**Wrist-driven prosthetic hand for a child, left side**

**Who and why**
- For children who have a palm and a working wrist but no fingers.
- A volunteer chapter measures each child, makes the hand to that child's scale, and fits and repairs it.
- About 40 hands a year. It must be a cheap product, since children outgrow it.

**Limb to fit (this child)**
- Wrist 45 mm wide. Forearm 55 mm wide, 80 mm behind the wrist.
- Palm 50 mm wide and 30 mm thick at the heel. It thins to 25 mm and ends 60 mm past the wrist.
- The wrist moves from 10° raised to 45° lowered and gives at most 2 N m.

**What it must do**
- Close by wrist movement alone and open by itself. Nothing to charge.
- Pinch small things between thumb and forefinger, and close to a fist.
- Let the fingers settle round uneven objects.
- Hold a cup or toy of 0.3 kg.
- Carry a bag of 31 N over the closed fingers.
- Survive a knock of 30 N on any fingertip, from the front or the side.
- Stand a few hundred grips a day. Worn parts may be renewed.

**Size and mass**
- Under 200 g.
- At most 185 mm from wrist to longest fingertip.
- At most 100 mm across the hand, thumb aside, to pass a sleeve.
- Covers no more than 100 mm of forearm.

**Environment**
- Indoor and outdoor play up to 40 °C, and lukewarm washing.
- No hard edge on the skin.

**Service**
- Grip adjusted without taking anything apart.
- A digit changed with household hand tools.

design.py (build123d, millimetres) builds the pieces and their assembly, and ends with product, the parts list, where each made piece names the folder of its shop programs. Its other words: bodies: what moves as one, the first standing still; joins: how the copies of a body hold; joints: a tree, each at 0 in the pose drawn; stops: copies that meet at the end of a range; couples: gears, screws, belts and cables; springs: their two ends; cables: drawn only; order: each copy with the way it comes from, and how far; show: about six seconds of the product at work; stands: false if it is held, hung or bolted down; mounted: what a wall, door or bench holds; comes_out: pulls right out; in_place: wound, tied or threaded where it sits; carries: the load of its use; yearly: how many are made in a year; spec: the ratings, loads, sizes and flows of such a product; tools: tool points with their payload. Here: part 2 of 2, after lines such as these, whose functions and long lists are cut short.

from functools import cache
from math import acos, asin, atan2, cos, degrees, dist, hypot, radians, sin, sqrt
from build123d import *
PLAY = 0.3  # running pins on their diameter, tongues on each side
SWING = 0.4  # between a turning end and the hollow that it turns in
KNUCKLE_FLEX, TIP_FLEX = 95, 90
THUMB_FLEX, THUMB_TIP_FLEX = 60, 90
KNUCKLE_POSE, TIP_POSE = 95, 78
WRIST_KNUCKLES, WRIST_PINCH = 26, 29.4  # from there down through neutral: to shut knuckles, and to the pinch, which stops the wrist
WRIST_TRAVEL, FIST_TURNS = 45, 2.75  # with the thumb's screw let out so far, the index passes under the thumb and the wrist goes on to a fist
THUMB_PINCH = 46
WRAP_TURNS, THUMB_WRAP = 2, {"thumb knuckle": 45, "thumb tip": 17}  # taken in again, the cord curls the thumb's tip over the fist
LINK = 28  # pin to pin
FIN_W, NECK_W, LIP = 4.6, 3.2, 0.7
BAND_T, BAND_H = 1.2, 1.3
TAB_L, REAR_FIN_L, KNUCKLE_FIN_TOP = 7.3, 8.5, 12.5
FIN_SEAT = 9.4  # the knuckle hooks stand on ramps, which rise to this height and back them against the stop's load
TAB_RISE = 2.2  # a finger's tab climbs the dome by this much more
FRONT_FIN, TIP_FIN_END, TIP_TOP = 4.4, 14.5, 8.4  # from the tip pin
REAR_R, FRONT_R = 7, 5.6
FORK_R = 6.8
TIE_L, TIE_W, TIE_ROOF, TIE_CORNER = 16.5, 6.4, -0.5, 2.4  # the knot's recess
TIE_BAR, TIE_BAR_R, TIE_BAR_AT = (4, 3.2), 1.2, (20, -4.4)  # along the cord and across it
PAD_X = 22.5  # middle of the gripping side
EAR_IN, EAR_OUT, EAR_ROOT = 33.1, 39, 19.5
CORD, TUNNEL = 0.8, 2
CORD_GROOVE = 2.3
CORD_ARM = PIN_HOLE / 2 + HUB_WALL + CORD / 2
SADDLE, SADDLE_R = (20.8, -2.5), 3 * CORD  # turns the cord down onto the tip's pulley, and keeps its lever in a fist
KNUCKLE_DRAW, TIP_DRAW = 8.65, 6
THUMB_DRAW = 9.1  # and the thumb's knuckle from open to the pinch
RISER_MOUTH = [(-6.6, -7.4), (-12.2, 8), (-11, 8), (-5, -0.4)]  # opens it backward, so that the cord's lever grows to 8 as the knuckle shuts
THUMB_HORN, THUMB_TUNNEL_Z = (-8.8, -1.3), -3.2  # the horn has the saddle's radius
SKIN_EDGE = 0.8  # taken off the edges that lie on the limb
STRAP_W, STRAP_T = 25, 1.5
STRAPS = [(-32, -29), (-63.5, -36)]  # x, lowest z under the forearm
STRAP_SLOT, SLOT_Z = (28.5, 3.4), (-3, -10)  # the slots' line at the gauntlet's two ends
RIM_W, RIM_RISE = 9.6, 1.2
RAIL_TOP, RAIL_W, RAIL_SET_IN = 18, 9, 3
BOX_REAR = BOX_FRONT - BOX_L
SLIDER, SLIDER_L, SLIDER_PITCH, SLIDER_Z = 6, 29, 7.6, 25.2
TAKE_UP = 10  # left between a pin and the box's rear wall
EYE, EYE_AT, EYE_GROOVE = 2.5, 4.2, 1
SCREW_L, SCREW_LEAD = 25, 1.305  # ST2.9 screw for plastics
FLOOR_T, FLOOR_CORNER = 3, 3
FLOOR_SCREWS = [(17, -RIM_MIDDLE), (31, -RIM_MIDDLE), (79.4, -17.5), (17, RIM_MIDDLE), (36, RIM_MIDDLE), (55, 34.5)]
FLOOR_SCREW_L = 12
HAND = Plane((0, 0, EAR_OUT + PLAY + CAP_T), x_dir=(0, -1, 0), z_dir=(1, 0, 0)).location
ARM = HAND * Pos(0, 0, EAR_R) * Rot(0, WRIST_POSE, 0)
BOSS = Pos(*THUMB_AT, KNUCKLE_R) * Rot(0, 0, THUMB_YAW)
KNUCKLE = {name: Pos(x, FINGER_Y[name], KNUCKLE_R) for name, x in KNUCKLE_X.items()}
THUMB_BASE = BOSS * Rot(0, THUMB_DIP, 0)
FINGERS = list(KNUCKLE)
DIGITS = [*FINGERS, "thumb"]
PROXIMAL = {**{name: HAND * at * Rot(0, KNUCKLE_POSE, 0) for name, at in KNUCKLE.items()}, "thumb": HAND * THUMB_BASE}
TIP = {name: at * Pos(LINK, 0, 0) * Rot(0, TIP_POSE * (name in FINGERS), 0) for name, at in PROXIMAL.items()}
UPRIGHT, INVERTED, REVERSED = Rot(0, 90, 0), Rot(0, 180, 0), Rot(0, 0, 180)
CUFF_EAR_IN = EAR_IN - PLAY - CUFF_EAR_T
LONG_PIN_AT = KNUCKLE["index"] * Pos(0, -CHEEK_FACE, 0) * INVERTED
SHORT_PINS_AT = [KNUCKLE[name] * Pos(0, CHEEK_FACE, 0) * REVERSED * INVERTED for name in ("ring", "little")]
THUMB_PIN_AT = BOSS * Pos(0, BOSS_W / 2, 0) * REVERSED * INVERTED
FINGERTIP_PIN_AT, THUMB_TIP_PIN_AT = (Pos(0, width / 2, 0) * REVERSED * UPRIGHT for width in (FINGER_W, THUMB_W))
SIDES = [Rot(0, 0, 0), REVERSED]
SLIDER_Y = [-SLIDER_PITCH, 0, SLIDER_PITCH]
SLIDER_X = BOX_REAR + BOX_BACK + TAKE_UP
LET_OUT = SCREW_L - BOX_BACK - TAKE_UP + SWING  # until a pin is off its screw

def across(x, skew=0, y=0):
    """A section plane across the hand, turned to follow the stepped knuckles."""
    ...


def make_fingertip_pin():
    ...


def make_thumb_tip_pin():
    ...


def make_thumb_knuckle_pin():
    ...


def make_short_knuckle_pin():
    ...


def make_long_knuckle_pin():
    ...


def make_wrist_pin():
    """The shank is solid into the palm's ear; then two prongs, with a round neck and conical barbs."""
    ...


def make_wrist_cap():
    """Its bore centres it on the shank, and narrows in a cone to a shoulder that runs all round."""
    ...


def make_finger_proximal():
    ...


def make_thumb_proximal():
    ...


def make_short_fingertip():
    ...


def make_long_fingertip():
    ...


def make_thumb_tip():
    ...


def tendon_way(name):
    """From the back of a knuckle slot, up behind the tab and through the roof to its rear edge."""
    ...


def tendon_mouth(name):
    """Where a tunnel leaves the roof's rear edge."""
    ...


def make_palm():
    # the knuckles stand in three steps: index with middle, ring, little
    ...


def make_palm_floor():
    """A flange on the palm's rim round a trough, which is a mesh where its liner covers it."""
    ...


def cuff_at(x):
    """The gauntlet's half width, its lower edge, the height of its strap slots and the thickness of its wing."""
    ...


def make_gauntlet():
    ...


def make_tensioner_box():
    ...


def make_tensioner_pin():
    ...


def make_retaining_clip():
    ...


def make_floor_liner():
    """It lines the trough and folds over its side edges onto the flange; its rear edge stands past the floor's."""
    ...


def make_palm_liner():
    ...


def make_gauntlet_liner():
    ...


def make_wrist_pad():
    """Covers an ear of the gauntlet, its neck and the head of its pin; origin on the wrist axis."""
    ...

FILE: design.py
def strap(x, lowest):
    """Slung under the forearm; each end goes through a slot and closes on itself round the wing's edge."""
    edges = [(across(at), *cuff_at(at)) for at in (x - STRAP_W / 2, x + STRAP_W / 2)]
    with BuildPart() as tape:
        for plane, half, low, slot, wing in edges:
            outer, inner, top = half + RIM_RISE + STRAP_T, half - wing - STRAP_T, slot - STRAP_SLOT[1] / 2 + STRAP_T
            with BuildSketch(plane):
                with BuildLine():
                    FilletPolyline((outer, low), (outer, top), (inner, top), (inner, low), radius=STRAP_T)
                    Bezier((outer, low), (outer, 0.4 * low + 0.6 * lowest), (0.6 * outer, lowest), (0, lowest))
                    Bezier((inner, low), (inner + 2 * STRAP_T, 0.4 * low + 0.6 * lowest), (0.6 * inner, lowest + STRAP_T), (0, lowest + STRAP_T))
                    mirror(about=Plane.YZ)
                make_face()
        loft(ruled=True)
        for side in (1, -1):
            for plane, half, low, slot, wing in edges:
                top = slot - STRAP_SLOT[1] / 2
                eye = [(-wing, top), (-wing, low + SKIN_EDGE), (-wing / 2, low - 2), (RIM_RISE, low + SKIN_EDGE), (RIM_RISE, top)]
                with BuildSketch(plane):
                    Polygon(*[(side * (half + y), z) for y, z in eye[::side]], align=None)
            loft(ruled=True, mode=Mode.SUBTRACT)
    return tape.part


def make_front_strap():
    return strap(*STRAPS[0])


def make_rear_strap():
    return strap(*STRAPS[1])


def hooked(behind, ahead, seat, rise=0):
    """Where a band bears on the two hooks of a straight joint: x and z from its pin."""
    return (LIP - behind, seat + rise + BAND_H / 2), (ahead - LIP, seat + BAND_H / 2)


FINGER_HOOKS = hooked(TAB_L, REAR_FIN_L, FIN_SEAT, TAB_RISE)
THUMB_HOOKS = hooked(TAB_L, REAR_FIN_L, FIN_SEAT)
TIP_HOOKS = hooked(FRONT_FIN, TIP_FIN_END, FRONT_R)


def band(hooks, seat, angle):
    """A dental band as it is stretched round two hooks and over the tongue between them; origin on the joint's pin."""
    r = seat + BAND_H / 2

    def loop(x, z):
        length = sqrt(x**2 + z**2 - r**2)
        with BuildPart() as half:
            with BuildSketch(Plane.XY.offset(seat)):
                SlotOverall(2 * (length + BAND_T), NECK_W + 2 * BAND_T)
                SlotOverall(2 * length, NECK_W, mode=Mode.SUBTRACT)
                split(bisect_by=Plane.YZ)
            extrude(amount=BAND_H)
        return half.part

    # each end leaves the tongue on a tangent
    behind, ahead = (round(degrees(acos(r / hypot(x, z)) - atan2(abs(x), z)), 3) for x, z in hooks)
    with BuildPart() as ring:
        with Locations(Rot(0, behind, 0) * REVERSED):
            add(loop(*hooks[0]))
        if angle:
            with BuildSketch(Plane.YZ.rotated((0, behind, 0))):
                with Locations(*[(side * (NECK_W + BAND_T) / 2, r) for side in (1, -1)]):
                    Rectangle(BAND_T, BAND_H)
            revolve(axis=Axis.Y, revolution_arc=angle - behind - ahead)
        with Locations(Rot(0, angle - ahead, 0)):
            add(loop(*hooks[1]))
    return ring.part


def make_knuckle_band():
    return band(FINGER_HOOKS, REAR_R, KNUCKLE_POSE)


def make_tip_band():
    return band(TIP_HOOKS, FRONT_R, TIP_POSE)


def make_thumb_knuckle_band():
    return band(THUMB_HOOKS, FIN_SEAT, 0)


def make_thumb_tip_band():
    return band(TIP_HOOKS, FRONT_R, 0)


# Screws

def screw(outline, head_top, recess):
    with BuildPart() as part:
        with BuildSketch(Plane.XZ):
            Polygon(*outline, align=None)
        revolve(axis=Axis.Z)
        with BuildSketch(Plane.XY.offset(head_top)):
            Rectangle(recess, 0.7)
            Rectangle(0.7, recess)
        extrude(amount=-1, mode=Mode.SUBTRACT)
    return part.part


def make_tensioner_screw():
    """ST2.9 pan head, cross recess."""
    return screw([(0, -SCREW_L), (0.3, -SCREW_L), (1.45, 2.3 - SCREW_L), (1.45, 0), (2.75, 0), (2.75, 1.4), (1.8, 2.4), (0, 2.4)], 2.4, 3)


def make_palm_screw():
    """2.5 countersunk, cross recess."""
    return screw([(0, -FLOOR_SCREW_L), (0.1, -FLOOR_SCREW_L), (1.25, 3 - FLOOR_SCREW_L), (1.25, -1.25), (2.5, 0), (0, 0)], 0, 2.4)


if __name__ == "__main__":
    finger_proximal, short_tip, long_tip = make_finger_proximal(), make_short_fingertip(), make_long_fingertip()
    fingertip_pin, short_pin, wrist_pin, wrist_cap = make_fingertip_pin(), make_short_knuckle_pin(), make_wrist_pin(), make_wrist_cap()
    tensioner_pin, tensioner_screw, palm_screw = make_tensioner_pin(), make_tensioner_screw(), make_palm_screw()
    knuckle_band, tip_band, wrist_pad = make_knuckle_band(), make_tip_band(), make_wrist_pad()
    assembly = Compound(children=[
        ARM * make_gauntlet(),  # Gauntlet-1
        ARM * make_gauntlet_liner(),  # Gauntlet liner-1
        ARM * make_front_strap(),  # Front strap-1
        ARM * make_rear_strap(),  # Rear strap-1
        ARM * Pos(BOX_REAR, 0, SLIDER_Z) * make_tensioner_box(),  # Tensioner box-1
        ARM * Pos(BOX_REAR, 0, RAIL_TOP) * make_retaining_clip(),  # Retaining clip-1
        *[ARM * Pos(SLIDER_X, y, SLIDER_Z) * tensioner_pin for y in SLIDER_Y],  # Tensioner pin
        *[ARM * Pos(BOX_REAR, y, SLIDER_Z) * Rot(0, -90, 0) * tensioner_screw for y in SLIDER_Y],  # Tensioner screw
        *[ARM * side * Pos(0, CUFF_EAR_IN, 0) * wrist_pin for side in SIDES],  # Wrist pin
        *[ARM * side * Pos(0, EAR_OUT + PLAY, 0) * Rot(-90, 0, 0) * wrist_cap for side in SIDES],  # Wrist cap
        *[ARM * Pos(0, side * CUFF_EAR_IN, 0) * Rot(side * 90, 0, 0) * wrist_pad for side in (1, -1)],  # Wrist pad
        HAND * make_palm(),  # Palm-1
        HAND * make_palm_liner(),  # Palm liner-1
        HAND * make_palm_floor(),  # Palm floor-1
        HAND * make_floor_liner(),  # Floor liner-1
        *[HAND * Pos(x, y, 0.1 - FLOOR_T) * Rot(180, 0, 0) * palm_screw for x, y in FLOOR_SCREWS],  # Palm screw
        HAND * LONG_PIN_AT * make_long_knuckle_pin(),  # Long knuckle pin-1
        *[HAND * at * short_pin for at in SHORT_PINS_AT],  # Short knuckle pin
        HAND * THUMB_PIN_AT * make_thumb_knuckle_pin(),  # Thumb knuckle pin-1
        *[PROXIMAL[name] * finger_proximal for name in FINGERS],  # Finger proximal
        *[TIP[name] * short_tip for name in ("index", "little")],  # Short fingertip
        *[TIP[name] * long_tip for name in ("middle", "ring")],  # Long fingertip
        *[TIP[name] * FINGERTIP_PIN_AT * fingertip_pin for name in FINGERS],  # Fingertip pin
        PROXIMAL["thumb"] * make_thumb_proximal(),  # Thumb proximal-1
        TIP["thumb"] * make_thumb_tip(),  # Thumb tip-1
        TIP["thumb"] * THUMB_TIP_PIN_AT * make_thumb_tip_pin(),  # Thumb tip pin-1
        *[HAND * KNUCKLE[name] * knuckle_band for name in FINGERS[:3]],  # Knuckle band
        HAND * KNUCKLE["little"] * knuckle_band,  # Little knuckle band-1
        *[PROXIMAL[name] * Pos(LINK, 0, 0) * tip_band for name in FINGERS],  # Tip band
        PROXIMAL["thumb"] * make_thumb_knuckle_band(),  # Thumb knuckle band-1
        TIP["thumb"] * make_thumb_tip_band(),  # Thumb tip band-1
    ])


# The product

def spot(place, *point):
    return [round(v, 3) for v in (place * Pos(*point)).position]


def way(place, *direction):
    return [round(v, 5) for v in (place * Pos(*direction)).position - place.position]


def printed(material, *names):
    return {name: {"folder": name.lower().replace(" ", "_"), "material": material, "finish": "#ff5a1f plastic"} for name in names}


def hinge(name, on, moves, place, low, high, **more):
    return {"name": name, "type": "hinge", "on": on, "moves": moves, "at": spot(place, 0, 0, 0), "axis": way(place, 0, 1, 0),
            "range": [low, high], **more}


def put(copy, place, direction, travel):
    return {"put": [copy], "from": way(place, *direction), "travel": travel}


def spring(copy, hooks, *holders):
    ends = [[body, spot(place, x, 0, z)] for (x, z), (body, place) in zip(hooks, holders)]
    return {"copy": copy, "from": ends[0], "to": ends[1]}


def eye(name, side):
    """Where a cord leaves the post in the eye of its tensioner pin."""
    return spot(ARM, SLIDER_X + SLIDER_L - EYE_GROOVE, SLIDER_Y[SLIDER_OF[name]] + side * (SLIDER / 2 - EYE_GROOVE + CORD / 2), SLIDER_Z)


def on_round(place, centre, turn):
    """Where a cord lies on a saddle or horn."""
    return spot(place * Pos(centre[0], 0, centre[1]) * Rot(0, -turn, 0), SADDLE_R + CORD / 2, 0, 0)


def tendon_run(name, side):
    """From the knot round the tie bar in the tip to one side of the eye in its tensioner pin."""
    (x, z), (rx, rz) = TIE_BAR_AT, ((size + CORD) / 2 for size in TIE_BAR)
    points = [[f"{name} tip", spot(TIP[name], x + dx * rx, 0, z + dz * rz)] for dx, dz in ((-1.3, 0), (0, 1), (1, 0), (0, -1))]
    if name in FINGERS:
        points += [[f"{name} tip", spot(TIP[name], at, 0, z)] for at in (x - TIE_L / 2, CORD_ARM)]
        points += [[f"{name} proximal", on_round(PROXIMAL[name], SADDLE, turn)] for turn in (10, 60, 115)]
        points += [["palm", spot(BASE[name], RISER_MOUTH[1][0] + CORD / 2, 0, RISER_MOUTH[1][1])]]
    else:  # the thumb's cord leaves the tip's tunnel and runs free to the horn, past the proximal segment
        points += [["thumb tip", spot(TIP[name], at, 0, THUMB_TUNNEL_Z - (CORD_GROOVE - CORD) / 2)] for at in (x - TIE_L / 2, REAR_R + SWING)]
        points += [["palm", on_round(HAND * BOSS, THUMB_HORN, turn)] for turn in (205, 180)]
    path = tendon_way(name)[0]
    points += [["palm", spot(HAND, *(path @ t))] for t in (0.17, 0.23, 0.3, 0.4, 0.5, 0.6, 0.7, 0.8, 0.9)]
    return [*points, ["palm", spot(HAND, *tendon_mouth(name))], ["gauntlet", eye(name, side)]]


def tendon(first, second=None):
    """One cord: from a tip round the post in the eye, and back to the neighbouring tip or knotted there. Its length is between the knots."""
    post = SLIDER / 2 - EYE_GROOVE
    middle = ARM * Pos(SLIDER_X + SLIDER_L - EYE_AT + EYE / 2 + post, SLIDER_Y[SLIDER_OF[first]], SLIDER_Z)
    turns = range(90, 540 if first == "index" else 180, 90)  # the hitch takes a further turn
    bight = [["gauntlet", spot(middle * Rot(0, 0, -turn), 0, -post - CORD / 2, CORD * (turn - 90) / 360)] for turn in turns]
    through = tendon_run(first, -1) + bight + (tendon_run(second, 1)[::-1] if second else tendon_run(first, 1)[-1:])
    slack = 2 * (KNUCKLE_DRAW + TIP_DRAW) if second else 0
    length = sum(dist(a[1], b[1]) for a, b in zip(through, through[1:])) + slack
    return {"d": CORD, "finish": "white plastic", "length": round(length, 1), "through": through}


def grip(wrist, turns=0):
    """The wrist lowered so far, the thumb's screw let out by so many turns, and where their cords bring the digits: knuckles first."""
    lowered = ARM * Rot(0, wrist, 0) * ARM.inverse() * HAND
    drawn = {name: dist(spot(lowered, *tendon_mouth(name)), eye(name, side)) - dist(spot(HAND, *tendon_mouth(name)), eye(name, side))
             for name, side in zip(DIGITS, (-1, 1, -1, 1, -1))}
    drawn["ring"] = drawn["little"] = (drawn["ring"] + drawn["little"]) / 2
    move = {"wrist": wrist, "thumb screw": -360 * turns, "thumb tip": 0,
            "thumb knuckle": round(THUMB_PINCH * max(drawn["thumb"] - turns * SCREW_LEAD, 0) / THUMB_DRAW, 1)}
    for name in FINGERS:
        move[f"{name} knuckle"] = round(KNUCKLE_POSE * min(drawn[name] / KNUCKLE_DRAW - 1, 0), 1)
        move[f"{name} tip"] = round(TIP_POSE * min(max(drawn[name] - KNUCKLE_DRAW, 0) / TIP_DRAW - 1, 0), 1)
    return move


# Each digit's copies: proximal segment, tip, tip pin, knuckle band, tip band
COPIES = {"index": ("Finger proximal-1", "Short fingertip-1", "Fingertip pin-1", "Knuckle band-1", "Tip band-1"),
          "middle": ("Finger proximal-2", "Long fingertip-1", "Fingertip pin-2", "Knuckle band-2", "Tip band-2"),
          "ring": ("Finger proximal-3", "Long fingertip-2", "Fingertip pin-3", "Knuckle band-3", "Tip band-3"),
          "little": ("Finger proximal-4", "Short fingertip-2", "Fingertip pin-4", "Little knuckle band-1", "Tip band-4"),
          "thumb": ("Thumb proximal-1", "Thumb tip-1", "Thumb tip pin-1", "Thumb knuckle band-1", "Thumb tip band-1")}
PAIRS = [FINGERS[:2], FINGERS[2:]]
TENSIONERS = [(1, "thumb"), (2, "index and middle"), (3, "ring and little")]
SLIDER_OF = {"thumb": 0, "index": 1, "middle": 1, "ring": 2, "little": 2}
BASE = {**{name: HAND * at for name, at in KNUCKLE.items()}, "thumb": HAND * THUMB_BASE}
KNUCKLE_RANGE = {**{name: (-KNUCKLE_POSE, KNUCKLE_FLEX - KNUCKLE_POSE) for name in FINGERS}, "thumb": (0, THUMB_FLEX)}
TIP_RANGE = {**{name: (-TIP_POSE, TIP_FLEX - TIP_POSE) for name in FINGERS}, "thumb": (0, THUMB_TIP_FLEX)}
FINGERS_OPEN = {f"{name} knuckle": -KNUCKLE_POSE for name in FINGERS}
PALM_SCREWS = [f"Palm screw-{i + 1}" for i in range(len(FLOOR_SCREWS))]

product = {
    "name": "Wrist-driven printed prosthetic hand",
    "yearly": 40,
    "pieces": {
        **printed("PLA", "Palm", "Palm floor", "Finger proximal", "Thumb proximal", "Short fingertip", "Long fingertip", "Thumb tip",
                  "Wrist cap", "Gauntlet", "Tensioner box", "Tensioner pin", "Retaining clip"),
        # The snap pins are of the tougher filament, which springs back further
        **printed("PETG", "Fingertip pin", "Thumb tip pin", "Thumb knuckle pin", "Short knuckle pin", "Long knuckle pin", "Wrist pin"),
        "Floor liner": {"folder": "floor_liner", "material": "foam", "finish": "white foam"},
        "Palm liner": {"folder": "palm_liner", "material": "foam", "finish": "white foam"},
        "Gauntlet liner": {"folder": "gauntlet_liner", "material": "foam", "finish": "white foam"},
        "Wrist pad": {"folder": "wrist_pad", "material": "foam", "finish": "white foam"},
        "Front strap": {"bought": "hook-and-loop strap 25 x 200", "material": "fabric", "finish": "black fabric", "grams": 3},
        "Rear strap": {"bought": "hook-and-loop strap 25 x 250", "material": "fabric", "finish": "black fabric", "grams": 4},
        "Tensioner screw": {"bought": f"TAPPING 2.9x{SCREW_L}"},
        "Palm screw": {"bought": f"WOOD 2.5x{FLOOR_SCREW_L}"},
        **{name: {"bought": f"latex-free dental elastic band, extra heavy 1.8 N, {kind}", "material": "rubber IR", "finish": f"{colour} rubber", "grams": 0.05}
           for name, kind, colour in (("Knuckle band", "6.4 mm", "#d9a8b4"), ("Little knuckle band", "6.4 mm, amber", "#d98a1e"),
                                      ("Tip band", "4.8 mm", "#d9a8b4"), ("Thumb knuckle band", "6.4 mm, for the thumb", "#d9a8b4"),
                                      ("Thumb tip band", "4.8 mm, for the thumb", "#d9a8b4"))},
    },
    "bodies": {
        "gauntlet": ["Gauntlet-1"],
        "palm": ["Palm-1", "Palm liner-1", "Palm floor-1", "Floor liner-1", *PALM_SCREWS, "Long knuckle pin-1",
                 "Short knuckle pin-1", "Short knuckle pin-2", "Thumb knuckle pin-1"],
        **{f"{name} tensioner": [f"Tensioner pin-{i}"] for i, name in TENSIONERS},
        **{f"{name} screw": [f"Tensioner screw-{i}"] for i, name in TENSIONERS},
        **{f"{name} proximal": [c[0], c[3]] for name, c in COPIES.items()},
        **{f"{name} tip": [c[1], c[2], c[4]] for name, c in COPIES.items()},
    },
    "joins": [
        *[[c[2], c[1], "snap"] for c in COPIES.values()],
        *[[pin, "Palm-1", "snap"] for pin in ("Long knuckle pin-1", "Short knuckle pin-1", "Short knuckle pin-2", "Thumb knuckle pin-1")],
        *[[f"Wrist cap-{i}", f"Wrist pin-{i}", "snap"] for i in (1, 2)],
        ["Retaining clip-1", "Gauntlet-1", "snap"],
        # The liners hold by their own adhesive backing, and peel off to be changed
        ["Palm liner-1", "Palm-1", "glue"], ["Floor liner-1", "Palm floor-1", "glue"], ["Gauntlet liner-1", "Gauntlet-1", "glue"],
        *[[f"Wrist pad-{i}", "Gauntlet-1", "glue"] for i in (1, 2)],
    ],
    "joints": [
        # The wearer's wrist moves and holds this hinge. The closed hand and its taut tendons end the travel; raised past the open
        # hand, the wrist only slackens them, and that idle swing is left out of the range
        hinge("wrist", "gauntlet", "palm", ARM, 0, WRIST_TRAVEL, holds_by="hand"),
        # Let go, the curled fingers spring straight. With the knuckles shut, the long tips meet the palm's floor before their own stops.
        *[hinge(f"{name} knuckle", "palm", f"{name} proximal", PROXIMAL[name], *KNUCKLE_RANGE[name]) for name in FINGERS],
        *[hinge(f"{name} tip", f"{name} proximal", f"{name} tip", TIP[name], *TIP_RANGE[name],
                after={f"{name} knuckle": -KNUCKLE_POSE}) for name in FINGERS],
        # In pinch and fist the thumb ends on the index finger; it can be pushed to its own stops once the fingers are open.
        hinge("thumb knuckle", "palm", "thumb proximal", PROXIMAL["thumb"], *KNUCKLE_RANGE["thumb"], after=FINGERS_OPEN),
        hinge("thumb tip", "thumb proximal", "thumb tip", TIP["thumb"], *TIP_RANGE["thumb"], after=FINGERS_OPEN),
        # Each screw turns in its pin and draws it back; the tendon's pull keeps the head on the box, and the self-cut thread locks.
        # The first three turns of letting out leave two diameters of full thread; at the end the pin comes off, to be changed.
        *[{"name": f"{name} tensioner", "type": "slide", "on": "gauntlet", "moves": f"{name} tensioner", "range": [-TAKE_UP, LET_OUT],
           "at": spot(ARM, SLIDER_X, SLIDER_Y[i - 1], SLIDER_Z), "axis": way(ARM, 1, 0, 0)} for i, name in TENSIONERS],
        *[{"name": f"{name} screw", "type": "screw", "on": f"{name} tensioner", "moves": f"{name} screw", "pitch": SCREW_LEAD,
           "range": [int(360 * travel / SCREW_LEAD) for travel in (-LET_OUT, TAKE_UP)], "comes_out": True,
           "at": spot(ARM, SLIDER_X, SLIDER_Y[i - 1], SLIDER_Z), "axis": way(ARM, 1, 0, 0)}
          for i, name in TENSIONERS],
    ],
    "stops": [
        *[{"joint": f"{name} knuckle", "at": end, "between": [c[0], "Palm-1"]} for name, c in COPIES.items() for end in KNUCKLE_RANGE[name]],
        *[{"joint": f"{name} tip", "at": end, "between": [c[1], c[0]]} for name, c in COPIES.items() for end in TIP_RANGE[name]],
    ],
    # There is no motor, so no drive is listed. The wearer's wrist closes all five digits through their tendons, knuckles first,
    # since those bands are stretched less. No digit keeps a fixed ratio to the wrist: grip() works its angles out from its cord.
    # Ring and little finger share their cord through its eye. That of index and middle is clove-hitched to its post, so that
    # the index presses while the middle finger is free.
    # In the pinch the straight thumb, at 46 degrees, meets the index, at 95 and 14, pad on pad. The thumb's cord has levers of
    # 11.6 at the knuckle and 5.5 at the tip, 2.1 to 1, and a force anywhere on its pad has arms of 1.7 to 2 to 1: the harder
    # the pinch, the harder the tip lies on its straight stop. The index's levers are 8 and 4.3 against arms of 54 and 29.
    # The wrist's 2 N m give a pinch of about 3 N after friction and bands, or 1.2 to 1.6 N at each of five fingertips.
    "couples": [
        *[{"follows": f"{name} tensioner", "drive": f"{name} screw", "ratio": -SCREW_LEAD / 360,
           "between": [f"Tensioner pin-{i}", f"Tensioner screw-{i}"]} for i, name in TENSIONERS],
    ],
    # On a straight joint a knuckle band is stretched to 1.6 times its free length and a tip band to 2.5 times.
    # That is 7 to 9 N mm at a knuckle, twice the moment of a straight finger's weight.
    "springs": [
        *[spring(c[3], FINGER_HOOKS if name in FINGERS else THUMB_HOOKS, ("palm", BASE[name]), (f"{name} proximal", PROXIMAL[name]))
          for name, c in COPIES.items()],
        *[spring(c[4], TIP_HOOKS, (f"{name} proximal", PROXIMAL[name] * Pos(LINK, 0, 0)), (f"{name} tip", TIP[name]))
          for name, c in COPIES.items()],
    ],
    "cables": [*[tendon(*pair) for pair in PAIRS], tendon("thumb")],
    "order": [
        {"put": ["Palm-1"]}, put("Palm liner-1", HAND, (0, 0, -1), 30),
        {"group": "floor", "steps": [{"put": ["Palm floor-1"]}, put("Floor liner-1", HAND, (0, 0, 1), 20)]},
        put("@floor", HAND, (0, 0, -1), 10), {"put": PALM_SCREWS, "from": way(HAND, 0, 0, -1), "travel": 20},
        *[{"group": name, "steps": [{"put": [c[0]]}, put(c[1], TIP[name], (1, 0, 0), 20), put(c[2], TIP[name], (0, 1, 0), 20)]}
          for name, c in COPIES.items()],
        put("@ring", PROXIMAL["ring"], (1, 0, 0), 20), put("Short knuckle pin-1", HAND, (0, 1, 0), 20),
        put("@little", PROXIMAL["little"], (1, 0, 0), 20), put("Short knuckle pin-2", HAND, (0, 1, 0), 20),
        put("@middle", PROXIMAL["middle"], (1, 0, 0), 50), put("@index", PROXIMAL["index"], (1, 0, 0), 50),
        put("Long knuckle pin-1", HAND, (0, -1, 0), 40),
        put("@thumb", PROXIMAL["thumb"], (1, 0, 0), 25), put("Thumb knuckle pin-1", PROXIMAL["thumb"], (0, 1, 0), 25),
        {"group": "gauntlet", "steps": [
            {"put": ["Gauntlet-1"]}, put("Gauntlet liner-1", ARM, (0, 0, -1), 40),
            put("Tensioner box-1", ARM, (-1, 0, 0), 60), put("Retaining clip-1", ARM, (-1, 0, 0), 20),
            *[put(f"Tensioner pin-{i}", ARM, (1, 0, 0), 25) for i in (1, 2, 3)],
            *[put(f"Tensioner screw-{i}", ARM, (-1, 0, 0), 22) for i in (1, 2, 3)]]},
        put("@gauntlet", ARM, (-1, 0, 0), 30),
        *[put(f"Wrist pin-{i + 1}", ARM * side, (0, -1, 0), 18) for i, side in enumerate(SIDES)],
        *[put(f"Wrist cap-{i + 1}", ARM * side, (0, 1, 0), 10) for i, side in enumerate(SIDES)],
        *[put(f"Wrist pad-{i + 1}", ARM * side, (0, -1, 0), 10) for i, side in enumerate(SIDES)],
        # The bands are stretched over their hooks with the digits straight; then the tendons are threaded and knotted taut
        # with the wrist at its open end, and the thumb's screw is trimmed until the pads meet
        *[{"put": [copy], "in_place": "wound"} for c in COPIES.values() for copy in c[3:]],
        {"put": ["Front strap-1", "Rear strap-1"], "in_place": "threaded"},
    ],
    "show": [
        {"move": grip(0), "seconds": 0.8},
        {"move": grip(WRIST_KNUCKLES), "seconds": 1},
        {"move": grip(WRIST_PINCH), "seconds": 0.5},
        {"move": grip(WRIST_PINCH), "seconds": 0.5},
        {"move": grip(WRIST_KNUCKLES), "seconds": 0.4},
        {"move": grip(WRIST_KNUCKLES, FIST_TURNS), "seconds": 0.6},
        {"move": grip(WRIST_TRAVEL, FIST_TURNS), "seconds": 0.9},
        {"move": grip(WRIST_TRAVEL, WRAP_TURNS) | THUMB_WRAP, "seconds": 0.6},
        {"move": grip(WRIST_TRAVEL, FIST_TURNS), "seconds": 0.4},
        {"move": grip(WRIST_KNUCKLES, FIST_TURNS), "seconds": 0.7},
        {"move": grip(0), "seconds": 0.9},
    ],
    "tools": [{"on": "Palm-1", "at": spot(HAND, 70, -10, -20), "payload_kg": 0.3}],
    "carries": [{"on": [COPIES[name][segment] for name in FINGERS], "newtons": 31, "way": way(HAND, *pull)}
                for segment, pull in ((1, (0, 1, 0)), (0, (1, 0, 0)))],
    "stands": False,
    "mounted": ["Gauntlet-1"],  # it is strapped to the wearer's forearm, not fixed
    "spec": {"grams": 160,
             "work": [{"drive": "wrist", "by": "hand", "out": "middle knuckle", "travel": KNUCKLE_FLEX, "newtons": 50},
                      {"drive": "wrist", "by": "hand", "out": "thumb knuckle", "travel": THUMB_PINCH, "newtons": 80}],
             "loads": [{"on": COPIES[name][1], "newtons": 30, "at": spot(TIP[name], PAD_X, 0, -FORK_R), "way": way(TIP[name], *push)}
                       for name in ("middle", "little", "thumb") for push in ((0, 0, 1), (0, 1, 0))]},
}
